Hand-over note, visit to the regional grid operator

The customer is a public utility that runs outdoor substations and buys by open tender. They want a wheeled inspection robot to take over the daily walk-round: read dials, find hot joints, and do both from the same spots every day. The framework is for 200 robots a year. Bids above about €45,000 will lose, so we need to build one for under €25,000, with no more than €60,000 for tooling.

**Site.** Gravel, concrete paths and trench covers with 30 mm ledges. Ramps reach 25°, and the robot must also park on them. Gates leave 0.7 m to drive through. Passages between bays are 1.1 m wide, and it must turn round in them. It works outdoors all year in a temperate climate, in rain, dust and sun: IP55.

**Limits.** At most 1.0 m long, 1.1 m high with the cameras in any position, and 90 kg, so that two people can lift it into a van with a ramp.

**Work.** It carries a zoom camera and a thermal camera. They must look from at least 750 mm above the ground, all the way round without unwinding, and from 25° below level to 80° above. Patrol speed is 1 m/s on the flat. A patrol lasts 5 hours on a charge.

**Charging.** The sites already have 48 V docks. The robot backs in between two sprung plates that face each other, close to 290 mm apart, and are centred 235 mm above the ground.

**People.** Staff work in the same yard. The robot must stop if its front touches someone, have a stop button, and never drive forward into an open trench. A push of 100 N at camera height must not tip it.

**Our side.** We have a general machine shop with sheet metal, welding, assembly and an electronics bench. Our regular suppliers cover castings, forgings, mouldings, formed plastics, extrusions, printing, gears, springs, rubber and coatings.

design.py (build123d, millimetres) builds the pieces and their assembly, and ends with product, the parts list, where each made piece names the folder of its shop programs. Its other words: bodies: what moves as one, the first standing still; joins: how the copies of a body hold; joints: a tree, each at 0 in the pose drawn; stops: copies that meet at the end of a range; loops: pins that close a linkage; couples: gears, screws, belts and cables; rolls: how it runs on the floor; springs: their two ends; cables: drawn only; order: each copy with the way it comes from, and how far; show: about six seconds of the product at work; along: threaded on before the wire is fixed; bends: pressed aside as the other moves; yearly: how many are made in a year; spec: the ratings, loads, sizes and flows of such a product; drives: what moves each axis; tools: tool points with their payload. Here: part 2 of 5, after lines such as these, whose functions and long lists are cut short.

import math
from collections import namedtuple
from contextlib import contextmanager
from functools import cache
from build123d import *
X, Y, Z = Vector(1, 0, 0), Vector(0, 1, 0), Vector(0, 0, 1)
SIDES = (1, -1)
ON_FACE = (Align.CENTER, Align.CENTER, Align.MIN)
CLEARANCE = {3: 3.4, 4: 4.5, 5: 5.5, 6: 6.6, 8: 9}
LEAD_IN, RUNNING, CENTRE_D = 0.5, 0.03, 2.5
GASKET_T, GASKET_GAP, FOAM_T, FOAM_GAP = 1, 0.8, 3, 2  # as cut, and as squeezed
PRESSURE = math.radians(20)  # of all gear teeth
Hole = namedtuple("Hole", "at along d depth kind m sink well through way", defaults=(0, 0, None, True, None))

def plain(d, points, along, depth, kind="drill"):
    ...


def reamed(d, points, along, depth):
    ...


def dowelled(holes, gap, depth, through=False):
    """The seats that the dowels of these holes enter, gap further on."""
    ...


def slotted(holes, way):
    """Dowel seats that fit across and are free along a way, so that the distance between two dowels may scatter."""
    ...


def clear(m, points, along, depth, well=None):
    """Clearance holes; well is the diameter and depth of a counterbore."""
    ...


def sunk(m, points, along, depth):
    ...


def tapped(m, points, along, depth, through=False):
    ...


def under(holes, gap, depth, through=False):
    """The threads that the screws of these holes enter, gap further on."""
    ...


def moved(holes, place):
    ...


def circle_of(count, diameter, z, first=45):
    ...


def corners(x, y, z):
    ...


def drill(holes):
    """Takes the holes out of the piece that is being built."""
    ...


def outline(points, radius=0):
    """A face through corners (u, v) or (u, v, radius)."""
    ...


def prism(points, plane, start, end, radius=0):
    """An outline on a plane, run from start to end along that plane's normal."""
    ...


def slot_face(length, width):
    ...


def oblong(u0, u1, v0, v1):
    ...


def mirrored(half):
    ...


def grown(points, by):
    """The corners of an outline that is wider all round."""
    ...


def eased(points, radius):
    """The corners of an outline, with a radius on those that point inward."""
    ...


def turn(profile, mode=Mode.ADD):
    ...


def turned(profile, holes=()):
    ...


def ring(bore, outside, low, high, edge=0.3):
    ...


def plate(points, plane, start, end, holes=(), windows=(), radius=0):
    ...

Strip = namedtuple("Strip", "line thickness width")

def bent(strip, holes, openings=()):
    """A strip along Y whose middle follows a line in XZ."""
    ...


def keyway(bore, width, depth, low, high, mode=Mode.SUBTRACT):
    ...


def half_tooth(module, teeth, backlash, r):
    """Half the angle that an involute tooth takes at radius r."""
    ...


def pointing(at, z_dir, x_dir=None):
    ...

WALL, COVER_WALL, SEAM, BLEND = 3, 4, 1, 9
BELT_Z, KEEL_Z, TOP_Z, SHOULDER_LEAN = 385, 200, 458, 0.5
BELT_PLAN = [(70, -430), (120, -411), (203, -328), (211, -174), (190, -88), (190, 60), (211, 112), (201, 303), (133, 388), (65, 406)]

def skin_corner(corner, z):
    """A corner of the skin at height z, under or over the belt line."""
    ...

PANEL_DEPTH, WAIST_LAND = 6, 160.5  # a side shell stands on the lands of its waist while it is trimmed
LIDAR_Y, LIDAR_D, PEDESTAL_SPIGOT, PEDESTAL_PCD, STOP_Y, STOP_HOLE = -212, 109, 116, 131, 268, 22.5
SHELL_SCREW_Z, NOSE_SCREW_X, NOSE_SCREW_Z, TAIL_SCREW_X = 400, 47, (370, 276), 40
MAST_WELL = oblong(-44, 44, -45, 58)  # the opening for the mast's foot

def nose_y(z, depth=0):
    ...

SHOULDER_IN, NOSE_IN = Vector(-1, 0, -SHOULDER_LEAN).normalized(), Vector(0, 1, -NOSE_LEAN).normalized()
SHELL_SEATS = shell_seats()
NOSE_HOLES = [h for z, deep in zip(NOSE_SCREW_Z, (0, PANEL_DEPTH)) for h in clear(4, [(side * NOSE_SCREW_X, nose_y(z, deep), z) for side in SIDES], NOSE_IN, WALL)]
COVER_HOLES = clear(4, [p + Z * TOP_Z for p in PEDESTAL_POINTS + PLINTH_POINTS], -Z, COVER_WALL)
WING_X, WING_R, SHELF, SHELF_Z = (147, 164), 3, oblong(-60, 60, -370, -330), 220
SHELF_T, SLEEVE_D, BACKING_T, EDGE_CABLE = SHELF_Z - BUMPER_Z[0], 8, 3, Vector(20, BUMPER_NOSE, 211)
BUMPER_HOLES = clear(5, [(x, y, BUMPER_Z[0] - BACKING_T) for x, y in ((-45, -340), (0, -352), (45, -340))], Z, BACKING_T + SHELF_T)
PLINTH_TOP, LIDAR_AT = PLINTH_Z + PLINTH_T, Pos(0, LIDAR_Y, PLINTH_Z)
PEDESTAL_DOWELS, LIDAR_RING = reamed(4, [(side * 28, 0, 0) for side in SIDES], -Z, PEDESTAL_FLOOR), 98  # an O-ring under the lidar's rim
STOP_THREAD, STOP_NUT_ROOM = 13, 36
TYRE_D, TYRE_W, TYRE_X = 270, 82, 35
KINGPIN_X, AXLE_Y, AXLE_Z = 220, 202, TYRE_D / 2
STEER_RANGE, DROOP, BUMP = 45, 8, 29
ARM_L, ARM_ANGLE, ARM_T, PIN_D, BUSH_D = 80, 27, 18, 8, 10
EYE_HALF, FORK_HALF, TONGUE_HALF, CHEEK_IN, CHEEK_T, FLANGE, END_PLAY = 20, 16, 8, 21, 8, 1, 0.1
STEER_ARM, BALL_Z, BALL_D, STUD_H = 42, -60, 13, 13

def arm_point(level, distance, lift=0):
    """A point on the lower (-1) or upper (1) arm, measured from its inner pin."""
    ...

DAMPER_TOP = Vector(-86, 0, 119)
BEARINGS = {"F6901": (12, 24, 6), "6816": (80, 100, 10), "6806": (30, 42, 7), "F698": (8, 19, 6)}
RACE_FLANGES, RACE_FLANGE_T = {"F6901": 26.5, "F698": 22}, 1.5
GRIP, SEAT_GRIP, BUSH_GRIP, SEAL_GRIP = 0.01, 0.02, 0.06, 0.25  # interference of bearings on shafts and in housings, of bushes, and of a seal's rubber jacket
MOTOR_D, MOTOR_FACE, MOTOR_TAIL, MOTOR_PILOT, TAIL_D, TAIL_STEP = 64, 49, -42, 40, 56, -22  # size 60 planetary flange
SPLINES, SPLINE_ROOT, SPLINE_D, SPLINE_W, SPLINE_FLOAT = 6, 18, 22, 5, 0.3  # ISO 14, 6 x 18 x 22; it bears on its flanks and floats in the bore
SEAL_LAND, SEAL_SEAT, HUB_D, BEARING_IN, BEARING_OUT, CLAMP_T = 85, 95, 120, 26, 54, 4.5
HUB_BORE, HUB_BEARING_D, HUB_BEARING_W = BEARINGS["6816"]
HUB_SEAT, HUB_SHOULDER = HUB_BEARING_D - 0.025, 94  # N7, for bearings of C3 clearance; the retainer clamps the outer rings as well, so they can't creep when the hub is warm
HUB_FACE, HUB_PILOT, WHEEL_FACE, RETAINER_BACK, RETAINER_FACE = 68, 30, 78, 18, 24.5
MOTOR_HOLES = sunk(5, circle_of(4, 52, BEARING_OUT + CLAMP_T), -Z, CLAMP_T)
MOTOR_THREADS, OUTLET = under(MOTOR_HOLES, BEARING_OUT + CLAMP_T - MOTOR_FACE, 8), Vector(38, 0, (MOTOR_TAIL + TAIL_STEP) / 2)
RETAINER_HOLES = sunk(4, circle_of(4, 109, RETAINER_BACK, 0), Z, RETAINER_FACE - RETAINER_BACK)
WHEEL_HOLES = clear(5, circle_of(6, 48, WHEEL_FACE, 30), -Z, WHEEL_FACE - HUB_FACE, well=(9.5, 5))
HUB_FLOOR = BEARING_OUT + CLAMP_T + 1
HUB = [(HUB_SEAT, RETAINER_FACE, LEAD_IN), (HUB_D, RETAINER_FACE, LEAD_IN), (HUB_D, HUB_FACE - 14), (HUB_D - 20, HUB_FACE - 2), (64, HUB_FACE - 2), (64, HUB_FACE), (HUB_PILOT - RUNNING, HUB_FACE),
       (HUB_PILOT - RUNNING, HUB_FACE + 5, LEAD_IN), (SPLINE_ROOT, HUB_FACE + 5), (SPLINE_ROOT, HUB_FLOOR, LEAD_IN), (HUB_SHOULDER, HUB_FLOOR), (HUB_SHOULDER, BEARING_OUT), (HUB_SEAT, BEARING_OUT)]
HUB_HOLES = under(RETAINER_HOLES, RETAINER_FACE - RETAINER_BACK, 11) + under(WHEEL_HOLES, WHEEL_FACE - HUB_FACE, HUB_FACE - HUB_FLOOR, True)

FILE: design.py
RETAINER = [(89, RETAINER_BACK), (HUB_D, RETAINER_BACK, LEAD_IN), (HUB_D, RETAINER_FACE), (HUB_SEAT - 0.05, RETAINER_FACE), (HUB_SEAT - 0.05, BEARING_IN, 0.3),
            (SEAL_SEAT, BEARING_IN, 0.3), (SEAL_SEAT, RETAINER_BACK + 1.5), (89, RETAINER_BACK + 1.5)]
BEARING_SPACER = ring(HUB_BORE + 0.1, SEAL_LAND, BEARING_IN + HUB_BEARING_W, BEARING_OUT - HUB_BEARING_W)
OUTER_SPACER = ring(HUB_SHOULDER, HUB_SEAT - 0.1, BEARING_IN + HUB_BEARING_W, BEARING_OUT - HUB_BEARING_W)
CLAMP_BORE = SPLINE_D + 2
BEARING_CLAMP = ring(CLAMP_BORE, SEAL_LAND, BEARING_OUT, BEARING_OUT + CLAMP_T)


def spline_outline(d=SPLINE_D, width=SPLINE_W):
    """The splines as a star, whose inner corners lie within the root circle."""
    tooth = [(width / 2 / math.tan(math.pi / SPLINES), -width / 2), (math.sqrt(d ** 2 - width ** 2) / 2, -width / 2), (math.sqrt(d ** 2 - width ** 2) / 2, width / 2)]
    return [tuple(Vector(p).rotate(Axis.Z, 360 * k / SPLINES))[:2] for k in range(SPLINES) for p in tooth]


def make_hub():
    with BuildPart() as hub:
        turn(HUB)
        add(prism(spline_outline(), Plane.XY, HUB_FLOOR, WHEEL_FACE), mode=Mode.SUBTRACT)
        drill(HUB_HOLES)
    return hub.part


def make_seal_retainer():
    return turned(RETAINER, RETAINER_HOLES)


def make_bearing_spacer():
    return turned(BEARING_SPACER)


def make_outer_spacer():
    """With it the retainer clamps both outer rings, and no fitting force goes through the balls."""
    return turned(OUTER_SPACER)


def make_bearing_clamp():
    return turned(BEARING_CLAMP, MOTOR_HOLES)


def lip_seal(shaft, seat, width):
    return turned([(shaft + 2, 0), (seat + SEAL_GRIP, 0, 0.3), (seat + SEAL_GRIP, width, 0.3), (seat - 2.4, width), (seat - 2.4, 1.2), (shaft + 3, 1.2), (shaft + 2.4, width - 0.6), (shaft, width - 0.6), (shaft, width - 1.4)])


def make_hub_seal():
    return lip_seal(SEAL_LAND, SEAL_SEAT, 5)


def make_bearing_ring(size, outer):  # the inner ring, or the outer one with the balls and seals as one solid
    bore, outside, width = BEARINGS[size]
    split = bore + (outside - bore) * (0.38 if size == "6806" else 0.32)
    if not outer:
        return turned(ring(bore, split, 0, width))
    if size in RACE_FLANGES:
        flange, neck = RACE_FLANGES[size], width - RACE_FLANGE_T
        return turned([(split + 0.5, 0), (outside, 0, 0.3), (outside, neck), (flange, neck), (flange, width), (split + 0.5, width)])
    return turned(ring(split + 0.5, outside, 0, width))


def make_drive_gearmotor():
    """Its cable leaves sideways through a gland; a key in its tail lifts the brake, so that the robot can be pushed."""
    with BuildPart() as motor:
        turn([(0, MOTOR_TAIL), (TAIL_D, MOTOR_TAIL, 3), (TAIL_D, TAIL_STEP), (MOTOR_D, TAIL_STEP, 1), (MOTOR_D, MOTOR_FACE, 1), (MOTOR_PILOT, MOTOR_FACE),
              (MOTOR_PILOT, MOTOR_FACE + 3, LEAD_IN), (SPLINE_D + 0.1, MOTOR_FACE + 3), (SPLINE_D + 0.1, 30), (0, 30)])
        with Locations(Plane(OUTLET, z_dir=-X)):
            Cylinder(6.5, 14, align=ON_FACE)
        with BuildSketch(Plane.XY.offset(MOTOR_TAIL)):
            RegularPolygon(2.5, 6, major_radius=False)
        extrude(amount=4, mode=Mode.SUBTRACT)
        drill(MOTOR_THREADS)
    return motor.part


def make_drive_output():
    root, end = SPLINE_ROOT - SPLINE_FLOAT, PILOT_FLOOR - SPLINE_FLOAT
    with BuildPart() as shaft:
        turn([(0, 30.1), (SPLINE_D, 30.1), (SPLINE_D, BEARING_OUT + 2), (root, BEARING_OUT + 2), (root, end, LEAD_IN), (0, end)])
        add(prism(spline_outline(SPLINE_D - SPLINE_FLOAT, SPLINE_W - 2 * RUNNING), Plane.XY, BEARING_OUT + 2, end - LEAD_IN))
    return shaft.part


# ---------------------------------------------------------------- Corner: wheel
RIM_D, RIM_BORE, RIM_LIP, LIP_W, RIM_HUB = 196, 184, 202, 3, 64
DIMPLE_D, DIMPLE_FLOOR = 8, WHEEL_FACE - 2  # blind, so that the rim shuts the hub's outer end
TYRE_IN, TYRE_OUT, PILOT_FLOOR = TYRE_X - TYRE_W / 2, TYRE_X + TYRE_W / 2, HUB_FACE + 5.5
RIM = [(RIM_BORE, TYRE_IN + 1, 1), (RIM_D, TYRE_IN + 1, 1), (RIM_D, TYRE_OUT - LIP_W), (RIM_LIP, TYRE_OUT - LIP_W), (RIM_LIP, TYRE_OUT + 1, 1), (RIM_BORE + 2, TYRE_OUT + 1), (RIM_BORE - 2, TYRE_OUT - 1),
       (RIM_HUB + 6, TYRE_OUT - 1), (RIM_HUB, WHEEL_FACE), (DIMPLE_D, WHEEL_FACE), (DIMPLE_D, DIMPLE_FLOOR), (0, DIMPLE_FLOOR),
       (0, PILOT_FLOOR), (HUB_PILOT, PILOT_FLOOR), (HUB_PILOT, HUB_FACE, LEAD_IN), (RIM_BORE - 8, HUB_FACE), (RIM_BORE, HUB_FACE - 4)]
STAR_POINTS, STAR_TIP, SPOKE_W, STUB_W, SPOKE_END, SPOKE_R = 6, 72, 7, 15, 87, 2.3


@cache
def rim_windows():
    """The openings between the spokes: two triangles cross to a star, and a slotted stub joins each point to the rim."""
    with BuildSketch() as windows:
        Circle(SPOKE_END)
        for angle in (0, 60):
            RegularPolygon(STAR_TIP + SPOKE_W, 3, rotation=angle, mode=Mode.SUBTRACT)
        with PolarLocations(STAR_TIP, STAR_POINTS):
            Rectangle(2 * (RIM_D / 2 - STAR_TIP), STUB_W, mode=Mode.SUBTRACT)
        with PolarLocations(0, STAR_POINTS):
            base, tip = (STAR_TIP + SPOKE_W) / 2, STAR_TIP - SPOKE_W
            half = (tip - base) * math.tan(math.radians(30))
            Polygon((base, -half), (tip, 0), (base, half), align=None)
        fillet(windows.vertices(), SPOKE_R)
        with PolarLocations(SPOKE_END - 8, STAR_POINTS):
            SlotOverall(16, 2 * SPOKE_R)
    return windows.sketch


def make_rim():
    with BuildPart() as rim:
        turn(RIM)
        extrude(Plane.XY.offset(HUB_FACE) * rim_windows(), WHEEL_FACE - HUB_FACE, dir=Z, mode=Mode.SUBTRACT)
        drill(WHEEL_HOLES)
    return rim.part


TREAD_PITCHES, TREAD_RIBS, RIB_W, GROOVE_W, TREAD_DEPTH, SHOULDER_R, CHEVRON = 44, 4, 18, 2, 3, 10, 7


def make_tyre():
    half, r = TYRE_W / 2, TYRE_D / 2
    grooves = [p for z in (-RIB_W, 0, RIB_W) for p in ((r, z - GROOVE_W / 2), (r - TREAD_DEPTH, z - GROOVE_W / 2), (r - TREAD_DEPTH, z + GROOVE_W / 2), (r, z + GROOVE_W / 2))]
    bead = [(RIM_D / 2 + 0.05, -half + LIP_W + 0.1), (RIM_LIP / 2 + 0.2, -half + LIP_W + 0.1), (RIM_LIP / 2 + 0.2, -half), (r, -half, SHOULDER_R)]
    wing = RIB_W / 2 - 2
    sipe = [(0, 0), (-CHEVRON, wing), (-CHEVRON + 3, wing), (4, 0), (-CHEVRON + 3, -wing), (-CHEVRON, -wing)]
    with BuildPart() as tyre:
        revolve(Plane.XZ * outline(bead + grooves + [(p[0], -p[1], *p[2:]) for p in bead[::-1]]), Axis.Z)
        cutter = prism(sipe, Plane.YZ, r - TREAD_DEPTH + 0.4, r + 1)
        add([Rot(0, 0, (k + rib % 2 / 2) * 360 / TREAD_PITCHES) * Pos(0, 0, (rib - 1.5) * RIB_W) * cutter for k in range(TREAD_PITCHES) for rib in range(TREAD_RIBS)], mode=Mode.SUBTRACT)
    return tyre.part


# ---------------------------------------------------------------- Corner: steering
# The track rod is as long as the wishbones and parallel to them, so springing doesn't steer the wheel. A rack under the floor moves its inner ball.
TUB_X, TUB_LOW, FLOOR_Z, PLATE_T = 114, 118, 144.5, 8
FLOOR_TOP, ROD_Y = FLOOR_Z + PLATE_T, 46
OUTER_BALL = Vector(0, STEER_ARM, BALL_Z)
INNER_BALL = Vector(0, ROD_Y, BALL_Z) + arm_point(-1, 0) - arm_point(-1, ARM_L)
RACK, RACK_ENDS, RACK_PLAY, RACK_MODULE, RACK_GAPS, PINION_TEETH, RACK_BACKLASH = 16, (-118, 8), 0.1, 1.5, range(-9, 9), 26, 0.1
RACK_PITCH, PINION_R, RACK_Y = math.pi * RACK_MODULE, PINION_TEETH * RACK_MODULE / 2, AXLE_Y - ROD_Y
RACK_X, RACK_LOW = KINGPIN_X + INNER_BALL.X, AXLE_Z + INNER_BALL.Z + STUD_H  # where its stud stands
STEER_MOTOR_X, STEER_MOTOR_Y = 79, RACK_Y - RACK / 2 + RACK_MODULE - PINION_R
STEER_D, STEER_H, STEER_PILOT, STEER_PCD, STEER_SHAFT, STEER_KEY, PINION_KEYWAY = 52, 118, 32, 40, 14, 5, 2.3  # size 52 planetary flange
STEER_HOLES, STEER_PILOT_H = sunk(5, circle_of(4, STEER_PCD, -PLATE_T), Z, PLATE_T), 2
STEER_SEAT = Hole(Vector(), -Z, STEER_SHAFT + 5, PLATE_T, "cut", well=(STEER_PILOT + 0.05, STEER_PILOT_H + 0.5))
# The stop dowel hangs over an open slot, so its seat is a press fit (P7); it stands back from the hardened teeth.
RACK_STOP_X, RACK_STOP_Y, RACK_STOP_D, RACK_STOP_L, RACK_STOP_GRIP = -108, -1.5, 6, 22, 0.02
stop_seat = lambda hand: reamed(RACK_STOP_D - RACK_STOP_GRIP, [(RACK_STOP_X, hand * RACK_STOP_Y, RACK / 2)], -Z, RACK)
RACK_HOLES = tapped(6, [(0, 0, RACK / 2)], -Z, RACK, True) + stop_seat(1)
GAP_XS = [STEER_MOTOR_X - RACK_X + k * RACK_PITCH for k in RACK_GAPS]
PINION = ring(STEER_SHAFT, 2 * (PINION_R + RACK_MODULE), 0, RACK)


def rack_travel(angle):
    """How far outward the rack stands when the knuckle has turned by an angle."""
    ball, rod = OUTER_BALL.rotate(Axis.Z, angle), (INNER_BALL - OUTER_BALL).length
    return ball.X - math.sqrt(rod ** 2 - (INNER_BALL.Y - ball.Y) ** 2 - (INNER_BALL.Z - ball.Z) ** 2) - INNER_BALL.X


# One greased housing guides both racks of an axle; it is drawn at the front. A dowel in each rack ends the steering in a slot, which also drains it.
LINER_T, HOUSING_X = 4, TUB_X - PLATE_T - 0.5
HOUSING_TOP, CHANNEL_Z = FLOOR_Z - LINER_T, RACK_LOW - RACK_PLAY
HOUSING = mirrored([(48, -128, 7), (54, -101, 5), (HOUSING_X, -101, 5), (HOUSING_X, -169, 3), (94, -180, 3)])
CHANNEL = oblong(-HOUSING_X - 14, HOUSING_X + 14, -RACK_Y - RACK / 2 - RACK_PLAY, -RACK_Y + RACK / 2 + RACK_PLAY)
PINION_POINTS, PINION_ROOM = [Vector(side * STEER_MOTOR_X, -STEER_MOTOR_Y, HOUSING_TOP) for side in SIDES], 2 * (PINION_R + RACK_MODULE + 1)
HOUSING_SCREWS = clear(5, [(side * x, y, TUB_LOW) for side in SIDES for x, y in ((24, -138), (24, -172), (88, -172), (99, -108))], Z, HOUSING_TOP - TUB_LOW)
HOUSING_DOWELS = reamed(5, [(side * 48, -172, TUB_LOW) for side in SIDES], Z, HOUSING_TOP - TUB_LOW)
LINER_HOLES = [h._replace(at=h.at + Z * h.depth, d=CLEARANCE[5], depth=LINER_T, kind="cut", sink=0) for h in HOUSING_SCREWS + HOUSING_DOWELS] + plain(STEER_SEAT.d, PINION_POINTS, Z, LINER_T, "cut")


def stop_slots():
    near, far = sorted(RACK_X + RACK_STOP_X + rack_travel(way * STEER_RANGE) for way in SIDES)
    return [Pos(side * (near + far) / 2, RACK_STOP_Y - RACK_Y, TUB_LOW) * slot_face(far - near + RACK_STOP_D, RACK_STOP_D + 0.4) for side in SIDES]


def make_steering_gearmotor():
    return turned([(0, 15), (STEER_SHAFT + 0.1, 15), (STEER_SHAFT + 0.1, -STEER_PILOT_H), (STEER_PILOT, -STEER_PILOT_H, LEAD_IN), (STEER_PILOT, 0), (STEER_D, 0, 1), (STEER_D, 58), (STEER_D - 2, 58), (STEER_D - 2, 60),
                   (STEER_D, 60), (STEER_D, STEER_H - 16), (44, STEER_H - 16), (44, STEER_H, 2), (12, STEER_H), (12, STEER_H + 6), (0, STEER_H + 6)], under(STEER_HOLES, PLATE_T, 10))


def make_steering_output():
    low = RACK_LOW + 1 - FLOOR_TOP
    with BuildPart() as shaft:
        turn([(0, low), (STEER_SHAFT - 0.02, low, LEAD_IN), (STEER_SHAFT - 0.02, 14.9), (0, 14.9)])
        keyway(STEER_SHAFT, STEER_KEY - 0.02, 2, low + 0.6, low + RACK, Mode.ADD)
    return shaft.part


def make_steering_pinion():
    """It lies shut in between housing and liner, so it can't leave its key."""
    radii, edges = [PINION_R + RACK_MODULE * k for k in (-1.25, -0.75, 0, 1)], []
    for k in range(PINION_TEETH):
        at = lambda r, way, tooth=k: Vector(r, 0).rotate(Axis.Z, 360 * tooth / PINION_TEETH + way * half_tooth(RACK_MODULE, PINION_TEETH, RACK_BACKLASH, r))
        edges += [Edge.make_line(at(radii[0], -1), at(radii[1], -1)), Edge.make_three_point_arc(*(at(r, -1) for r in radii[1:])), Edge.make_line(at(radii[3], -1), at(radii[3], 1)),
                  Edge.make_three_point_arc(*(at(r, 1) for r in radii[:0:-1])), Edge.make_line(at(radii[1], 1), at(radii[0], 1)), Edge.make_line(at(radii[0], 1), at(radii[0], -1, k + 1))]
    with BuildPart() as pinion:
        extrude(Face(Wire(edges)), RACK, dir=Z)
        turn([(0, 0), (STEER_SHAFT + 0.6, 0), (STEER_SHAFT, 0.3), (STEER_SHAFT, RACK - 0.3), (STEER_SHAFT + 0.6, RACK), (0, RACK)], Mode.SUBTRACT)
        keyway(STEER_SHAFT, STEER_KEY, PINION_KEYWAY, 0, RACK)
    return pinion.part


def make_steering_rack():
    """Its origin is on the stud's axis; turned over, it serves the other side."""
    line = RACK / 2 - RACK_MODULE
    gap = [(way * (RACK_PITCH / 4 + rise * math.tan(PRESSURE)), line + rise) for way in SIDES for rise in (-1.25 * RACK_MODULE, RACK_MODULE + 0.2)[::way]]
    with BuildPart() as rack:
        extrude(outline(oblong(*RACK_ENDS, -RACK / 2, RACK / 2)), RACK / 2, both=True)
        add([Pos(x, 0, 0) * prism(gap, Plane.XY, -RACK, RACK) for x in GAP_XS], mode=Mode.SUBTRACT)
        drill(RACK_HOLES)
    return rack.part


def make_rack_housing():
    with BuildPart() as housing:
        add(prism(HOUSING, Plane.XY, TUB_LOW, HOUSING_TOP))
        add(prism(CHANNEL, Plane.XY, CHANNEL_Z, FLOOR_Z), mode=Mode.SUBTRACT)
        drill([h._replace(through=False) for h in plain(PINION_ROOM, PINION_POINTS, -Z, HOUSING_TOP - CHANNEL_Z)] + HOUSING_SCREWS + HOUSING_DOWELS)
        for slot in stop_slots():
            extrude(slot, CHANNEL_Z - TUB_LOW, dir=Z, mode=Mode.SUBTRACT)
    return housing.part


def make_rack_liner():
    return plate(HOUSING, Plane.XY, HOUSING_TOP, FLOOR_Z, LINER_HOLES)


def make_ball_stud():
    with BuildPart() as stud:
        Sphere(BALL_D / 2)
        turn([(0, 0), (6, 0), (6, STUD_H + 7, LEAD_IN), (0, STUD_H + 7)])
        with BuildSketch(Plane.XY.offset(STUD_H - 3.5)):
            RegularPolygon(5, 6, major_radius=False)
        extrude(amount=3.5)
    return stud.part


def make_track_rod():
    span = INNER_BALL - OUTER_BALL
    far = Vector(math.hypot(span.X, span.Y), 0, span.Z)
    with BuildPart() as rod:
        with Locations(Plane((0, 0, 0), z_dir=far)):
            Cylinder(4, far.length, align=ON_FACE)
        with Locations((0, 0, 0), far):
            Sphere(9.5)
            Sphere(BALL_D / 2 + 0.05, mode=Mode.SUBTRACT)
            Cone(0.5, 17, 11, align=ON_FACE, mode=Mode.SUBTRACT)
    return rod.part


# ---------------------------------------------------------------- Chassis; its pieces are drawn where they stand on the left side or at the front
TUB_Y, DECK_Z, DECK_T, END_T = 262, 310, 5, 10
DECK_TOP, SPINE_TOP = DECK_Z + DECK_T, TOP_Z - COVER_WALL
SPINE_Z, INSIDE_X, INSIDE_Y, FLOOR_MID = SPINE_TOP - PLATE_T, TUB_X - PLATE_T, TUB_Y - END_T, FLOOR_Z + PLATE_T / 2
HALF_TURN = Rot(0, 0, 180)
RACK_NOTCH = (RACK_Y - 12, RACK_Y + 12)
CHEEK_SCREW_Z, CHEEK_DOWEL_Z, RAIL_Z, RAIL_T, RAIL_LEG = (134, 184, 254), (160, 243), 230, 16, 44
SIDE_TO_END = sunk(5, [(TUB_X, side * (TUB_Y - END_T / 2), z) for side in SIDES for z in (134, 198, 286)], -X, PLATE_T)
SIDE_TO_FLOOR = sunk(4, [(TUB_X, side * y, FLOOR_MID) for side in SIDES for y in (50, AXLE_Y)], -X, PLATE_T)
CHEEK_YS = [side * AXLE_Y + way * (CHEEK_IN + CHEEK_T / 2) for side in SIDES for way in SIDES]
SIDE_TO_CHEEK = clear(4, [(INSIDE_X, y, z) for y in CHEEK_YS for z in CHEEK_SCREW_Z], X, PLATE_T)
# Dowels place the cheeks and square the tub. One of each pair stands in a slot; both do in the end and rear plates, which the side plates place across
DOWEL_D, DOWEL_L = 4, 16
CHEEK_DOWELS = reamed(DOWEL_D, [(INSIDE_X, y, z) for y in CHEEK_YS for z in CHEEK_DOWEL_Z], X, PLATE_T)
SIDE_DOWELS = reamed(DOWEL_D, [(TUB_X, side * 76, FLOOR_MID) for side in SIDES], -X, PLATE_T)
END_DOWELS = reamed(DOWEL_D, [(side * 88, -TUB_Y, FLOOR_MID) for side in SIDES], Y, END_T)
SIDE_TO_RAIL = clear(6, [(INSIDE_X, side * RAIL_LEG, RAIL_Z + RAIL_T / 2) for side in SIDES], X, PLATE_T)
END_TO_FLOOR = sunk(4, [(side * 70, -TUB_Y, FLOOR_MID) for side in SIDES], Y, END_T)
DECK_TO_SIDE = sunk(4, [(TUB_X - PLATE_T / 2, y, DECK_TOP) for y in (-236, -118, 0, 118, 236)], -Z, DECK_T)
CARRIER_POINTS = [(x, -TUB_Y, 246) for x in (-45, 45)]
# The battery slides in through the rear plate, between guides, until its flange meets the plate; a pin on its nose then stands in the front plate.
BATTERY_SIZE, BATTERY_PLAY, BATTERY_FLANGE, BATTERY_PIN = (104, 510, 136), 0.5, (72, 3), Vector(0, -INSIDE_Y, 200)
BATTERY_SOCKETS, PIN_HOLE = {"power": Vector(-12, TUB_Y + 10, 274), "bus": Vector(18, TUB_Y + 10, 274)}, 12.5
BATTERY_HOLES = clear(6, [(side * 63, TUB_Y + BATTERY_FLANGE[1], z) for side in SIDES for z in (170, 274)], -Y, BATTERY_FLANGE[1])
BATTERY_HALF = BATTERY_SIZE[0] / 2 + BATTERY_PLAY
GUIDE_PLACES = [Pos(side * BATTERY_HALF, y, FLOOR_TOP) * Rot(0, 0, 90 - 90 * side) for side in SIDES for y in (-55, 205)]
GUIDE_HOLES = clear(4, [(8, side * 22, PLATE_T) for side in SIDES], -Z, PLATE_T)
CONTACT_Z, CARRIER_T = 234, 5
REAR_CARRIER_SCREWS = clear(6, [(side * 92, TUB_Y + CARRIER_T, CONTACT_Z + way * 9) for side in SIDES for way in SIDES], -Y, CARRIER_T)
STEER_PLACES = [Pos(x, y, z) for x, y, z in corners(STEER_MOTOR_X, STEER_MOTOR_Y, FLOOR_TOP)]
both_ways = lambda holes: holes + moved(holes, HALF_TURN)

# A grommet is split: the plug goes through the bare hole first, and the grommet then seals and grips the cable.
Grommet = namedtuple("Grommet", "hole wall bore ways", defaults=(1,))
GROMMETS = {"Motor": Grommet(20, DECK_T, 8), "Riser": Grommet(26, DECK_T, 5.5, 3), "Deck": Grommet(16, DECK_T, 4.5), "Lid": Grommet(17, 3, 5),
            "Mast": Grommet(18, PLATE_T, 5, 2), "Speaker": Grommet(12, PLATE_T, 2.5, 2), "Lead": Grommet(8, 3, 3)}


def grommet_ways(size):
    _, _, bore, ways = GROMMETS[size]
    return circle_of(ways, (bore + 2) * (ways - 1) ** 0.5, 0, 0)


def make_grommet(size):
    hole, wall, bore, _ = GROMMETS[size]
    return turned([(0, -1.5), (hole + 4, -1.5, 0.5), (hole + 4, 0), (hole, 0), (hole, wall), (hole + 2, wall), (hole + 1, wall + 1.5), (0, wall + 1.5)],
                  plain(bore, [p - Z * 1.5 for p in grommet_ways(size)], Z, wall + 3))


def grommet_holes(size, points, along):
    return plain(GROMMETS[size].hole, points, along, GROMMETS[size].wall, "cut")


SIDE_OUTLINE = mirrored([(RACK_NOTCH[0], TUB_LOW, 2), (RACK_NOTCH[0], FLOOR_Z, 4), (RACK_NOTCH[1], FLOOR_Z, 4), (RACK_NOTCH[1], TUB_LOW, 2), (TUB_Y, TUB_LOW), (TUB_Y, DECK_Z)])
SIDE_HOLES = SIDE_TO_END + SIDE_TO_FLOOR + SIDE_TO_CHEEK + SIDE_TO_RAIL + CHEEK_DOWELS + SIDE_DOWELS[:1] + slotted(SIDE_DOWELS[1:], Y) + under(DECK_TO_SIDE, DECK_T, 9)
END_OUTLINE = oblong(-INSIDE_X, INSIDE_X, TUB_LOW, DECK_Z)
END_FIXING = END_TO_FLOOR + slotted(END_DOWELS, X) + [h for h in under(both_ways(SIDE_TO_END), PLATE_T, 14) if h.at.Y < 0]
END_HOLES = END_FIXING + tapped(6, CARRIER_POINTS, Y, END_T, True) + [h._replace(sink=PIN_HOLE + 2) for h in plain(PIN_HOLE, [BATTERY_PIN], -Y, END_T)]
REAR_HOLES = END_FIXING + moved(under(BATTERY_HOLES, BATTERY_FLANGE[1], END_T, True) + under(REAR_CARRIER_SCREWS, CARRIER_T, END_T, True), HALF_TURN)
FLOOR_HOLES = (both_ways(under(SIDE_TO_FLOOR, PLATE_T, 10) + under(END_TO_FLOOR, END_T, 12) + dowelled(SIDE_DOWELS, PLATE_T, 9) + dowelled(END_DOWELS, END_T, 9)
                         + under(HOUSING_SCREWS, FLOOR_Z - TUB_LOW, PLATE_T, True) + dowelled(HOUSING_DOWELS, FLOOR_Z - TUB_LOW, PLATE_T, True))
               + [h for place in GUIDE_PLACES for h in under(moved(GUIDE_HOLES, place), PLATE_T, PLATE_T, True)]
               + [h for place in STEER_PLACES for h in moved(STEER_HOLES + [STEER_SEAT], place)])


def make_side_plate():
    return plate(SIDE_OUTLINE, Plane.YZ, INSIDE_X, TUB_X, SIDE_HOLES)


def make_end_plate():
    return plate(END_OUTLINE, Plane.XZ, INSIDE_Y, TUB_Y, END_HOLES)


def make_rear_plate():
    return plate(END_OUTLINE, Plane.XZ, INSIDE_Y, TUB_Y, REAR_HOLES, [(oblong(-BATTERY_HALF, BATTERY_HALF, FLOOR_TOP, FLOOR_TOP + BATTERY_SIZE[2] + 2 * BATTERY_PLAY), 4)])


def make_battery_guide():
    return plate([(0, -28), (5, -43), (15, -43), (15, 43), (5, 43), (0, 28)], Plane.XY, 0, PLATE_T, GUIDE_HOLES, radius=2)


def make_floor_plate():
    return plate(oblong(-INSIDE_X, INSIDE_X, -INSIDE_Y, INSIDE_Y), Plane.XY, FLOOR_Z, FLOOR_TOP, FLOOR_HOLES)


CORNER_AT = Vector(KINGPIN_X, 0, AXLE_Z)
CHEEK_PINS = [CORNER_AT + p for p in (arm_point(-1, 0), arm_point(1, 0), DAMPER_TOP)]
CHEEK_BORES = reamed(PIN_D, [p - Y * (CHEEK_T / 2) for p in CHEEK_PINS], Y, CHEEK_T)
CHEEK_SEATS = dowelled(reamed(DOWEL_D, [(TUB_X, 0, z) for z in CHEEK_DOWEL_Z], X, 0), 0, 9)
CHEEK_FOOT_HOLES = tapped(4, [(TUB_X, 0, z) for z in CHEEK_SCREW_Z], X, 9.5) + slotted(CHEEK_SEATS[:1], Z) + CHEEK_SEATS[1:]


def cheek_outline():
    low, high, top = CHEEK_PINS
    return [(TUB_X, low.Z - 10, 6), (low.X + 10, low.Z - 10, 9), (low.X + 10, low.Z + 12, 10), (TUB_X + 14, low.Z + 40, 10), (TUB_X + 14, high.Z - 44, 10), (TUB_X + 9, high.Z - 32, 10),
            (TUB_X + 9, high.Z - 17, 5), (high.X + 9, high.Z - 9, 5), (top.X + 10, top.Z - 4, 9), (top.X + 8, top.Z + 12, 8), (TUB_X, top.Z + 12)]


def make_pivot_cheek():
    """Its foot is milled parallel to the pins' bores."""
    return plate(cheek_outline(), Plane.XZ, -CHEEK_T / 2, CHEEK_T / 2, CHEEK_BORES + CHEEK_FOOT_HOLES)


RAIL_OUTLINE = [(x, y, r) for y, x, r in mirrored([(RAIL_LEG - 9, 160, 7), (RAIL_LEG - 9, TUB_X, 0), (RAIL_LEG + 9, TUB_X, 0), (RAIL_LEG + 9, 140, 7), (90, 140, 3), (90, 150, 8), (61, 179, 12)])]
RAIL_HOLES, RAIL_CHAMFER = under(SIDE_TO_RAIL, PLATE_T, 14), 2


def make_side_rail():
    with BuildPart() as rail:
        extrude(Plane.XY.offset(RAIL_Z) * outline(RAIL_OUTLINE), RAIL_T, dir=Z)
        chamfer(rail.faces().sort_by(Axis.Z)[-1].edges(), RAIL_CHAMFER)
        drill(RAIL_HOLES)
    return rail.part


def make_battery():
    """A rack pack with flange, handle and sockets on its rear face."""
    (width, length, height), (flange, thick) = BATTERY_SIZE, BATTERY_FLANGE
    face, front = TUB_Y + thick, TUB_Y - length
    with BuildPart() as battery:
        add(prism(oblong(-width / 2, width / 2, FLOOR_TOP, FLOOR_TOP + height), Plane.XZ, -TUB_Y, -front, 5))
        chamfer(battery.faces().sort_by(Axis.Y)[0].edges(), 3)
        add(prism(oblong(-flange, flange, FLOOR_TOP + 2, FLOOR_TOP + height + 6), Plane.XZ, -face, -TUB_Y, 5))
        add(pointing(BATTERY_PIN, -Y) * turned([(0, -INSIDE_Y - front), (PIN_HOLE - 0.5, -INSIDE_Y - front), (PIN_HOLE - 0.5, END_T - 1, 2), (0, END_T - 1)]))
        add(prism(mirrored([(42, face + 34, 6), (42, face), (52, face), (52, face + 44, 14)]), Plane.XY, FLOOR_TOP + height / 2 - 7, FLOOR_TOP + height / 2 + 7))
        for (x, y, z), half in zip(map(tuple, BATTERY_SOCKETS.values()), (11, 5)):
            add(prism(oblong(x - half, x + half, z - 6, z + 6), Plane.XZ, -y, -face))
        drill(BATTERY_HOLES)
    return battery.part


# Carriers and brackets are strips, bent from sheet; their middle lines are (outward, up), the rear carriers' (outward, rearward).
BRACKET_T, TAB_PLAY = 4, 0.1
NOSE_CARRIER_AT, REAR_CARRIER_PLACES = Rot(0, 0, -90), [pointing((0, TUB_Y, CONTACT_Z), Y, X * side) for side in SIDES]
carrier_front = lambda z: (-nose_y(z, PANEL_DEPTH + WALL + CARRIER_T / 2), z)
NOSE_CARRIER = Strip([(TUB_Y + CARRIER_T / 2, 262), (TUB_Y + CARRIER_T / 2, SHELF_Z + CARRIER_T / 2), carrier_front(SHELF_Z + CARRIER_T / 2), carrier_front(378)], CARRIER_T, 124)
NOSE_CARRIER_SCREWS = clear(6, [Vector(p) - Y * CARRIER_T for p in CARRIER_POINTS], Y, CARRIER_T)
NOSE_CARRIER_HOLES = moved(NOSE_CARRIER_SCREWS + under(BUMPER_HOLES, BACKING_T + SHELF_T, CARRIER_T, True) + under(NOSE_HOLES[:2], WALL + PANEL_DEPTH, CARRIER_T, True) + under(NOSE_HOLES[2:], WALL, CARRIER_T, True)
                           + plain(14, [(x, nose_y(z, PANEL_DEPTH + WALL), z) for x, _, z in CARRIER_POINTS], NOSE_IN, CARRIER_T, "cut"), NOSE_CARRIER_AT.inverse())
CONTACT_X, CONTACT_REACH, CONTACT_HOLE = 129, 102, 15
REAR_CARRIER = Strip([(78, CARRIER_T / 2), (CONTACT_X - CARRIER_T / 2, CARRIER_T / 2), (CONTACT_X - CARRIER_T / 2, CONTACT_REACH + 16)], CARRIER_T, 36)
REAR_CARRIER_HOLES = moved(REAR_CARRIER_SCREWS[:2], REAR_CARRIER_PLACES[0].inverse()) + plain(CONTACT_HOLE, [(CONTACT_X, 0, CONTACT_REACH)], -X, CARRIER_T, "cut")
BRACKET_FOOT, TAB_UP = DECK_TOP - SHELL_SCREW_Z + BRACKET_T / 2, Vector(-SHOULDER_LEAN, 0, 1).normalized()
bracket_tab = lambda along: tuple(SHOULDER_IN * (WALL + TAB_PLAY + BRACKET_T / 2) + TAB_UP * along)[::2]
SHELL_BRACKET = Strip([(-80, BRACKET_FOOT), (-40, BRACKET_FOOT), bracket_tab(-12), bracket_tab(9)], BRACKET_T, 22)
BRACKET_SCREWS = clear(4, [(x, 0, BRACKET_FOOT + BRACKET_T / 2) for x in (-73, -61)], -Z, BRACKET_T)
BRACKET_HOLES = BRACKET_SCREWS + tapped(4, [SHOULDER_IN * (WALL + TAB_PLAY)], SHOULDER_IN, BRACKET_T, True)


def make_nose_carrier():
    return bent(NOSE_CARRIER, NOSE_CARRIER_HOLES)


def make_rear_carrier():
    return bent(REAR_CARRIER, REAR_CARRIER_HOLES)


def make_shell_bracket():
    return bent(SHELL_BRACKET, BRACKET_HOLES)


def make_nose_spacer():
    return turned(ring(4.3, 10, 0, PANEL_DEPTH))


# A charging contact's shank runs through two insulating bushes, and the screw presses lug, brass washer and shank together; the origin is the carrier's outer face.
BUSH_FLANGE, SHANK_D, CONTACT_WASHER = 3.5, 11, (6.4, 18, 1.6)
SHANK_END = -CARRIER_T - BUSH_FLANGE
CONTACT = [(0, SHANK_END), (SHANK_D, SHANK_END, 0.3), (SHANK_D, BUSH_FLANGE), (20, BUSH_FLANGE, LEAD_IN), (20, 11), (12, 13), (12, 22, 2), (0, 22)]
CONTACT_BUSH = [(SHANK_D + 0.2, 0.2 - CARRIER_T / 2), (CONTACT_HOLE - 0.3, 0.2 - CARRIER_T / 2, 0.3), (CONTACT_HOLE - 0.3, 0), (22, 0), (22, BUSH_FLANGE, LEAD_IN), (SHANK_D + 0.2, BUSH_FLANGE)]

CONTACT_HOLES = tapped(6, [(0, 0, SHANK_END)], Z, 12)
INSIDE_CONTACT, LUG_SEAT = Pos(0, 0, -CARRIER_T) * Rot(180, 0, 0), BUSH_FLANGE + CONTACT_WASHER[2]
contact_place = lambda side: pointing((side * CONTACT_X, TUB_Y + CONTACT_REACH, CONTACT_Z), X * side, Z - Y)


def make_charging_contact():
    return turned(CONTACT, CONTACT_HOLES)


def make_contact_bush():
    return turned(CONTACT_BUSH)


def make_contact_washer():
    bore, outside, thick = CONTACT_WASHER
    return turned(ring(bore, outside, 0, thick, 0.05))


def make_cable_lug():
    with BuildPart() as lug:
        turn(ring(6.2, 12, 0, 1, 0.2))
        with Locations((10, 0, 0)):
            Box(12, 6, 1, align=ON_FACE)
        with Locations((16, 0, 2.5)):
            Cylinder(2.5, 10, rotation=(0, 90, 0))
    return lug.part


# ---------------------------------------------------------------- Electronics on the deck
# Each unit has a base with two screw ears, and a row of keyed sockets on top: s for signals and low volts, m for 20 A, l for 60 A.
Unit = namedtuple("Unit", "size sockets places bought grams finish")
EAR, EAR_T, SOCKETS, SOCKET_H = 11, 3, {"s": (10, 8), "m": (12, 16), "l": (12, 22)}, 7
UNITS = {
    "Computer": Unit((150, 112, 50), "sssss", [(0, -290, 0)], "fanless industrial computer 12 V 35 W", 1300, "dark grey paint"),
    "Ethernet switch": Unit((96, 56, 28), "sssss", [(0, -180, 0)], "industrial Ethernet switch, 5 ports, 12 V 3 W, with a powered port for the lidar", 260, "blue paint"),
    "Inertial unit": Unit((44, 40, 22), "ss", [(0, -112, 0)], "inertial measurement unit, CAN, 12 V 1 W", 70, "orange paint"),
    "Servo driver": Unit((84, 58, 34), "ssmmm", [(x, y, math.copysign(90, y)) for x, y, _ in corners(104, 60, 0)],
                         "dual brushless servo driver 48 V, 2 x 10 A peak, CAN, with brake output and ramped quick-stop input", 380, "black paint"),
    "Converter 24 V": Unit((66, 54, 30), "sms", [(0, -45, 0)], "DC-DC converter 48 V to 24 V 150 W", 330, "aluminium"),
    "Converter 12 V": Unit((66, 54, 30), "smss", [(0, 20, 0)], "DC-DC converter 48 V to 12 V 100 W", 300, "aluminium"),
    "Fuse block": Unit((76, 34, 36), "mmlml", [(-128, 236, 90)], "fuse block 58 V: 40 A main, 2 x 7.5 A converters, 15 A charging with its diode", 160, "black plastic"),
    "Contactor": Unit((72, 36, 44), "lsl", [(-92, 232, 90)], "DC contactor 48 V 100 A, 24 V coil 4 W, with precharge", 340, "black plastic"),
    "Distributor": Unit((76, 34, 30), "mmlmm", [(0, 76, 0)], "power distributor 58 V with four self-resetting 15 A fuses", 140, "black plastic"),
    "Safety relay": Unit((90, 45, 70), "sssss", [(102, 238, 90)], "programmable two-channel safety relay 24 V 3 W, with instant and delayed contacts", 260, "yellow plastic"),
    "Radio": Unit((64, 40, 26), "ssss", [(0, 292, 0)], "Wi-Fi bridge, two antennas, 12 V 6 W", 180, "light grey paint"),
    "Main switch": Unit((40, 36, 34), "ll", [(-86, 306, 0)], "battery isolator switch 48 V 100 A with a sealed shaft", 160, "red plastic"),
}
SWITCH_KNOB, PROBE_AT, SENSOR_AT = 22, (94, 312), (108, -336)


def unit_places(name):
    return [Pos(x, y, DECK_TOP) * Rot(0, 0, angle) for x, y, angle in UNITS[name].places]


def unit_holes(name):
    length, width, _ = UNITS[name].size
    return clear(4, [(side * (length + EAR) / 2, side * (width / 2 - 7), EAR_T) for side in SIDES], -Z, EAR_T)


def unit_sockets(name):
    (length, _, height), count = UNITS[name].size, len(UNITS[name].sockets)
    return [Vector((k - (count - 1) / 2) * min(20, (length - 12) / max(count - 1, 1)), 0, height + SOCKET_H) for k in range(count)]


def boxed(name, fins=0):
    length, width, height = UNITS[name].size
    with BuildPart() as unit:
        Box(length, width, height, align=ON_FACE)
        chamfer(unit.edges().group_by(Axis.Z)[-1], 1.5)
        add(prism(oblong(-length / 2 - EAR, length / 2 + EAR, -width / 2, width / 2), Plane.XY, 0, EAR_T, 3))
        for p, (along, across) in zip(unit_sockets(name), map(SOCKETS.get, UNITS[name].sockets)):
            add(prism(oblong(p.X - along / 2, p.X + along / 2, -across / 2, across / 2), Plane.XY, height - 1.5, p.Z))
        if fins:
            add([prism(oblong(-length, length, side * (10 + 7 * k), side * (14 + 7 * k)), Plane.XY, height - 8, height + 1) for side in SIDES for k in range(fins)], mode=Mode.SUBTRACT)
        drill(unit_holes(name))
    return unit.part


def make_computer():
    return boxed("Computer", 6)


def make_ethernet_switch():
    return boxed("Ethernet switch")


def make_inertial_unit():
    return boxed("Inertial unit")


def make_servo_driver():
    return boxed("Servo driver", 2)


def make_converter_24_v():
    return boxed("Converter 24 V", 2)


def make_converter_12_v():
    return boxed("Converter 12 V", 2)


def make_fuse_block():
    return boxed("Fuse block")


def make_contactor():
    return boxed("Contactor")


def make_distributor():
    return boxed("Distributor")


def make_safety_relay():
    return boxed("Safety relay")


def make_radio():
    return boxed("Radio")


def make_main_switch():
    """Its knob hangs under the deck, where a hand reaches it from behind."""
    with BuildPart() as switch:
        add(boxed("Main switch"))
        turn([(0, 0), (SWITCH_KNOB - 2, 0), (SWITCH_KNOB - 2, -14), (0, -14)])
        add(prism(oblong(-9, 9, -3, 3), Plane.XY, -26, -14, 2))
    return switch.part


# Sensors that hang under the deck; the origin is on its underside.
HANGER_HOLES = clear(4, [(0, y, DECK_T) for y in (-9, 13)], -Z, DECK_T)
HANGER_PLUG, DROP_DIP = 9, 30
DROP_EYE = Plane((0, -13, -14), z_dir=-Y.rotate(Axis.X, DROP_DIP))  # it looks over the bumper at the floor 0.43 m ahead
HANGERS = {"Drop sensor": [Pos(side * SENSOR_AT[0], SENSOR_AT[1], DECK_Z) for side in SIDES], "Climate probe": [Pos(*PROBE_AT, DECK_Z)]}


def hanger_plug():
    with Locations((0, 2, 0)):
        Cylinder(HANGER_PLUG / 2 - 0.5, DECK_T + 3, align=ON_FACE)
    drill(under(HANGER_HOLES, DECK_T, 8))


def make_drop_sensor():
    with BuildPart() as sensor:
        top, foot = (tuple(DROP_EYE.origin + DROP_EYE.z_dir.cross(X) * along)[1:] for along in (12, -16))
        extrude(Plane.YZ * outline([(top[0], 0), (19, 0), (19, foot[1]), foot, top], 1), 11, both=True)
        with Locations(DROP_EYE):
            Cylinder(8, 4)
        hanger_plug()
    return sensor.part


def make_climate_probe():
    with BuildPart() as probe:
        add(prism(oblong(-10, 10, -15, 19), Plane.XY, -14, 0, 4))
        turn([(0, -14), (14, -14), *((d, z - k * 5) for k in range(4) for d, z in ((14, -16), (19, -18), (19, -19), (14, -19))), (0, -34)])
        hanger_plug()
    return probe.part


BOARD_T, SPACER_H = 1.6, 6
CONTROL_BOARD, CONTROL_AT = (88, 124), Pos(0, 198, DECK_TOP + SPACER_H)
CONTROL_POINTS = [(side * (CONTROL_BOARD[0] / 2 - 5), row * (CONTROL_BOARD[1] / 2 - 5), BOARD_T) for side in SIDES for row in (-1, 0, 1)]
CONTROL_HOLES = [h._replace(d=3.2) for h in clear(3, CONTROL_POINTS, -Z, BOARD_T)]
CONTROL_PLUGS = {name: (side * 34, y) for side, names in ((-1, ("supply", "bus", "head", "lamps")), (1, ("safety", "left drop", "right drop", "climate"))) for name, y in zip(names, (-39, -13, 13, 39))}
CONTROL_PLUGS["battery"] = (0, 48)


def board(size, holes):
    return plate(oblong(-size[0] / 2, size[0] / 2, -size[1] / 2, size[1] / 2), Plane.XY, 0, BOARD_T, holes)


def make_control_board():
    return board(CONTROL_BOARD, CONTROL_HOLES)


def make_board_spacer():
    return turned(ring(3.2, 6, 0, SPACER_H))


BOARD_LID_H, BOARD_LID_WALL = 24, GROMMETS["Lid"].wall
BOARD_LID_AT = CONTROL_AT * Pos(0, 0, FOAM_GAP - SPACER_H)
BOARD_ROOM = grown(oblong(-CONTROL_BOARD[0] / 2, CONTROL_BOARD[0] / 2, -CONTROL_BOARD[1] / 2, CONTROL_BOARD[1] / 2), 0.5)
BOARD_LID_FOOT = mirrored([(CONTROL_BOARD[0] / 2 + x, way * y) for way, order in ((-1, 1), (1, -1)) for x, y in ((3.5, CONTROL_BOARD[1] / 2 + 3.5), (3.5, 50), (16, 48))[::order]])
BOARD_LID_HOLES = clear(4, corners(CONTROL_BOARD[0] / 2 + 10, 40, EAR_T), -Z, EAR_T)
BOARD_LID_WAYS = grommet_holes("Lid", [(x, y, BOARD_LID_H) for x, y in CONTROL_PLUGS.values()], -Z)


def make_board_lid():
    """It keeps drips and tools off the control board."""
    with BuildPart() as lid:
        add(prism(grown(BOARD_ROOM, BOARD_LID_WALL), Plane.XY, 0, BOARD_LID_H, 4))
        add(prism(BOARD_LID_FOOT, Plane.XY, 0, EAR_T, 4))
        add(prism(BOARD_ROOM, Plane.XY, 0, BOARD_LID_H - BOARD_LID_WALL, 1), mode=Mode.SUBTRACT)
        drill(BOARD_LID_HOLES + BOARD_LID_WAYS)
    return lid.part


def make_board_gasket():
    return plate(BOARD_LID_FOOT, Plane.XY, 0, FOAM_T, BOARD_LID_HOLES, [(BOARD_ROOM, 1)], radius=4)


PILLAR_D, PILLAR_POINTS = 18, [(side * 60, y) for side in SIDES for y in (-128, 108, 262)]
PILLAR = [(0, 0), (PILLAR_D, 0, LEAD_IN), (PILLAR_D, SPINE_Z - DECK_TOP, LEAD_IN), (0, SPINE_Z - DECK_TOP)]
PILLAR_HOLES = tapped(5, [(0, 0, 0)], Z, 13) + tapped(5, [(0, 0, SPINE_Z - DECK_TOP)], -Z, 13)
DECK_TO_PILLAR = sunk(5, [(x, y, DECK_Z) for x, y in PILLAR_POINTS], Z, DECK_T)
SPINE_TO_PILLAR = sunk(5, [(x, y, SPINE_TOP) for x, y in PILLAR_POINTS], -Z, PLATE_T)
WHEEL_WAY_X = 158  # a wheel's cable goes down over its upper wishbone, a steering cable over its gearmotor
BOND_AT = Pos(60, -14, DECK_TOP) * Rot(0, 0, 90)  # where the circuit's ground is tied to the chassis
BOND_HOLES = moved(clear(5, [(0, 0, 1)], -Z, 1), BOND_AT)
BATTERY_RISER, CHARGE_RISER, EDGE_RISER = (0, 340), (CONTACT_X - CARRIER_T - LUG_SEAT - 2.5, 338), (100, -304)
DECK_WAYS = {"Motor": grommet_holes("Motor", corners(WHEEL_WAY_X, AXLE_Y, DECK_TOP) + corners(STEER_MOTOR_X, STEER_MOTOR_Y, DECK_TOP), -Z),
             "Riser": grommet_holes("Riser", [(*BATTERY_RISER, DECK_TOP)], -Z),
             "Deck": grommet_holes("Deck", [(*at, DECK_TOP) for at in (*mirrored([CHARGE_RISER]), EDGE_RISER)], -Z)}
# The deck is the floor of the electronics bay: it follows the skin all round, and a sponge strip on its edge seals against it.
DECK_INSET, DECK_SEAL_W = 6.5, 5
DECK_PLAN = [(65, -390), (66.5, -395), (76.5, -394.5), (85.5, -382.5), (132, -352.5), (141.5, -350.3), (152, -337.7), (158, -337.5), *grown(mirrored([skin_corner(k, DECK_Z)[:2] for k in range(len(BELT_PLAN))]), -DECK_INSET)[2:len(BELT_PLAN)]]
DECK_OUTLINE = mirrored([(x, y, 3 if k < 8 else 16) for k, (x, y) in enumerate(DECK_PLAN)])
DECK_HOLES = (both_ways(DECK_TO_SIDE) + DECK_TO_PILLAR + under(moved(CONTROL_HOLES, CONTROL_AT), BOARD_T + SPACER_H, DECK_T, True)
              + [h for name in UNITS for place in unit_places(name) for h in under(moved(unit_holes(name), place), EAR_T, DECK_T, True)]
              + [h for seat in SHELL_SEATS for h in under(moved(BRACKET_SCREWS, seat), BRACKET_T, DECK_T, True)]
              + [h for places in HANGERS.values() for place in places for h in moved(HANGER_HOLES + plain(HANGER_PLUG, [(0, 2, DECK_T)], -Z, DECK_T, "cut"), place)]
              + under(moved(BOARD_LID_HOLES, BOARD_LID_AT), EAR_T + FOAM_GAP, DECK_T, True) + under(BOND_HOLES, 1, DECK_T, True)
              + sum(DECK_WAYS.values(), []) + plain(SWITCH_KNOB, [unit_places("Main switch")[0].position], -Z, DECK_T, "cut"))


def make_pillar():
    return turned(PILLAR, PILLAR_HOLES)


def make_deck_plate():
    return plate(DECK_OUTLINE, Plane.XY, DECK_Z, DECK_TOP, DECK_HOLES)


def make_deck_seal():
    with BuildPart() as seal:
        with BuildSketch(Plane.XY.offset(DECK_Z)):
            add(outline(DECK_OUTLINE))
            offset(amount=DECK_SEAL_W)
            add(outline(DECK_OUTLINE), mode=Mode.SUBTRACT)
        extrude(amount=DECK_T, dir=Z)
    return seal.part


# The long cables are tied into clips on the four forward pillars, in two lanes and four tiers; the origin is on the pillar's axis, and X points to the robot's middle.
LANES, TIERS, CLIP_W, CLIP_WALL = (15, 22), (390, 398, 406, 414), 10, 2
CLIP_PLACES = [Pos(x, y, 0) * Rot(0, 0, 180 * (x > 0)) for x, y in PILLAR_POINTS if y < max(y for _, y in PILLAR_POINTS)]


def make_harness_clip():
    loop = oblong(LANES[0] - 4, LANES[-1] + 4, TIERS[0] - 5, TIERS[-1] + 5)
    with BuildPart() as clip:
        turn(ring(PILLAR_D - 0.05, PILLAR_D + 2 * CLIP_WALL + 1, TIERS[1] - 4, TIERS[2] + 4))
        add(prism(oblong(-PILLAR_D, 0, -6.5, 6.5), Plane.XY, TIERS[0], TIERS[-1]), mode=Mode.SUBTRACT)
        add(prism(grown(loop, CLIP_WALL - 0.2), Plane.XZ, -CLIP_W / 2, CLIP_W / 2, 4))
        add(prism(loop, Plane.XZ, -CLIP_W, CLIP_W, 2), mode=Mode.SUBTRACT)
    return clip.part


# ---------------------------------------------------------------- Mast
PAN_Y, HEAD_Z, NECK_Z, NECK_D, NECK_PILOT = 63, 736, 690, 52, 24
COLUMN, COLUMN_WALL, COLUMN_Y, CAP_T = 50, 4, 5, 10
FOOT_TOP, CAP_Z = SPINE_TOP + PLATE_T, NECK_Z - CAP_T
FOOT_HOLES = clear(5, [(side * 35, y, FOOT_TOP) for side in SIDES for y in (-35, 43)], -Z, PLATE_T)
FOOT_DOWELS = reamed(5, [(side * 35, COLUMN_Y, FOOT_TOP) for side in SIDES], -Z, PLATE_T)
HEAD_RISER, SPEAKER_RISER = (0, 44), (0, -30)
LIP_ROOM = 6  # the grommets sit in the mast's foot, and the spine clears their lips
risers = lambda z, room=0: [h for size, at in (("Mast", HEAD_RISER), ("Speaker", SPEAKER_RISER), ("Speaker", (0, COLUMN_Y))) for h in plain(GROMMETS[size].hole + room, [(*at, z)], -Z, PLATE_T, "cut")]
NECK_HOLES = clear(5, [p + Y * PAN_Y for p in circle_of(4, 39, CAP_Z)], Z, CAP_T)
MAST_HALF, FLANK_T, MAST_EDGE, MAST_SHEET, ROOF_Z = 57, 5, 4, 2, 692
MAST_PROFILE = [(-92, PLINTH_TOP), (-44, 692), (22, 711), (100, 713), (108, 705), (106, 677), (72, 659), (62, PLINTH_TOP)]
MAST_UP = (Vector(0, *MAST_PROFILE[1]) - Vector(0, *MAST_PROFILE[0])).normalized()
MAST_FACE = Plane((0, *MAST_PROFILE[0]), x_dir=X, z_dir=X.cross(MAST_UP))  # X across, Y up the slope, Z ahead
MAST_INSIDE, FLUTE_Y, FLUTE_BALL, FLUTE_DEEP, LUG, LUG_L = MAST_HALF - FLANK_T, -19, 20, 1.5, 10, 12
MAST_WINDOW, MAST_WINDOW_R, FRAME_T, GRILLE_T, SPEAKER_AT, SPEAKER_D, MICROPHONE_AT = oblong(-35, 35, 62, 188), 10, 10, 1.5, 142, 50, 86
GRILLE_BACK = -MAST_SHEET - FRAME_T - GRILLE_T
MAST_FRONT_HOLES = moved(clear(4, [(side * (MAST_INSIDE - LUG / 2), y, 0) for side in SIDES for y in (44, 182)], -Z, MAST_SHEET), MAST_FACE.location)
COLUMN_BACK, STANDOFF_L, STANDOFF_STUD = COLUMN_Y + COLUMN / 2, 30, 6
MAST_REAR_HOLES = clear(4, [(side * 14, COLUMN_BACK + STANDOFF_L + MAST_SHEET, z) for side, z in ((1, 510), (-1, 610))], -Y, MAST_SHEET)
STANDOFF_THREADS = under(MAST_REAR_HOLES, MAST_SHEET + STANDOFF_L, COLUMN_WALL, True)
COUPLER, COUPLER_Z = (30, 20, 40), 560  # the head's two cables part here
COUPLER_HOLES = clear(4, [(0, COLUMN_BACK + COUPLER[1], COUPLER_Z + way * 12) for way in SIDES], -Y, COUPLER[1])
COLUMN_HOLES = STANDOFF_THREADS + under(COUPLER_HOLES, COUPLER[1], COLUMN_WALL, True)
LUG_HOLES, STANDOFF_HOLES = tapped(4, [(0, 0, 0)], Z, LUG_L, True), tapped(4, [(0, 0, STANDOFF_L)], -Z, 10)
# Front and back are bent from sheet; each ends in half of the sunk roof, notched for the neck.
ALONG_Y = Rot(0, 0, 90)
mast_slope = lambda z: (MAST_PROFILE[0][0] + ((z - PLINTH_TOP) * MAST_UP.Y + MAST_SHEET / 2) / MAST_UP.Z, z)
BACK_Y = COLUMN_BACK + STANDOFF_L + MAST_SHEET / 2
MAST_FRONT = Strip([mast_slope(PLINTH_TOP + 0.4), mast_slope(ROOF_Z), (PAN_Y - 0.3, ROOF_Z)], MAST_SHEET, 2 * MAST_INSIDE - 0.8)
MAST_BACK = Strip([(BACK_Y, PLINTH_TOP), (BACK_Y, 656), (104, 678), (104, ROOF_Z), (PAN_Y + 0.3, ROOF_Z)], MAST_SHEET, 2 * MAST_INSIDE)
NECK_NOTCH = plain(NECK_D + 2, [(0, PAN_Y, ROOF_Z + MAST_SHEET / 2)], -Z, MAST_SHEET, "cut")
MAST_FRONT_CUTS, MAST_BACK_CUTS = (moved(holes + NECK_NOTCH, ALONG_Y.inverse()) for holes in (MAST_FRONT_HOLES, MAST_REAR_HOLES))
mast_opening = lambda: ALONG_Y.inverse() * (MAST_FACE * outline(MAST_WINDOW, MAST_WINDOW_R))
flank_outline = lambda side: Plane.YZ.offset(side * MAST_INSIDE) * outline(eased(MAST_PROFILE, 8))
MAST_FOOT_HOLES = FOOT_HOLES + FOOT_DOWELS[:1] + slotted(FOOT_DOWELS[1:], X) + risers(FOOT_TOP)
MAST_CAP_HOLES = NECK_HOLES + reamed(NECK_PILOT, [(0, PAN_Y, NECK_Z)], -Z, CAP_T)
SPINE_HOLES = (SPINE_TO_PILLAR + under(FOOT_HOLES, PLATE_T, PLATE_T, True) + under(COVER_HOLES, COVER_WALL, PLATE_T, True) + risers(SPINE_TOP, LIP_ROOM)
               + dowelled(FOOT_DOWELS, PLATE_T, PLATE_T, True) + dowelled(moved(PEDESTAL_DOWELS, LIDAR_AT), LIDAR_AT.position.Z - SPINE_TOP, PLATE_T, True)
               + plain(STOP_NUT_ROOM, [(0, STOP_Y, SPINE_TOP)], -Z, PLATE_T, "cut") + plain(20, [(0, LIDAR_Y, SPINE_TOP)], -Z, PLATE_T, "cut"))


def make_spine_plate():
    return plate(mirrored([(44, -278), (69, -244), (69, 272), (44, 298)]), Plane.XY, SPINE_Z, SPINE_TOP, SPINE_HOLES,
                 [(oblong(-38, 38, y0, y1), 10) for y0, y1 in ((-150, -66), (76, 236))], radius=10)


def make_mast_foot():
    return plate(grown(MAST_WELL, -1), Plane.XY, SPINE_TOP, FOOT_TOP, MAST_FOOT_HOLES, radius=6)


def make_mast_column():
    square = oblong(-COLUMN / 2, COLUMN / 2, COLUMN_Y - COLUMN / 2, COLUMN_BACK)
    return plate(square, Plane.XY, FOOT_TOP, CAP_Z, COLUMN_HOLES, [(grown(square, -COLUMN_WALL), 1)], radius=5)


def make_mast_cap():
    return plate(oblong(-31, 31, COLUMN_Y - 31, PAN_Y + 27), Plane.XY, CAP_Z, NECK_Z, MAST_CAP_HOLES, radius=8)


def mast_flank(side):
    with BuildPart() as flank:
        extrude(flank_outline(side), FLANK_T, dir=X * side)
        chamfer(flank.faces().sort_by(Axis((0, 0, 0), X * side))[-1].edges(), MAST_EDGE)
        with Locations((side * (MAST_HALF + FLUTE_BALL / 2 - FLUTE_DEEP), FLUTE_Y, PLINTH_TOP)):
            Cylinder(FLUTE_BALL / 2, 260, align=ON_FACE, mode=Mode.SUBTRACT)
    return flank.part


def make_left_mast_flank():
    return mast_flank(1)


def make_right_mast_flank():
    return mast_flank(-1)


def make_mast_back():
    return bent(MAST_BACK, MAST_BACK_CUTS)


def make_mast_front():
    return bent(MAST_FRONT, MAST_FRONT_CUTS, [mast_opening()])
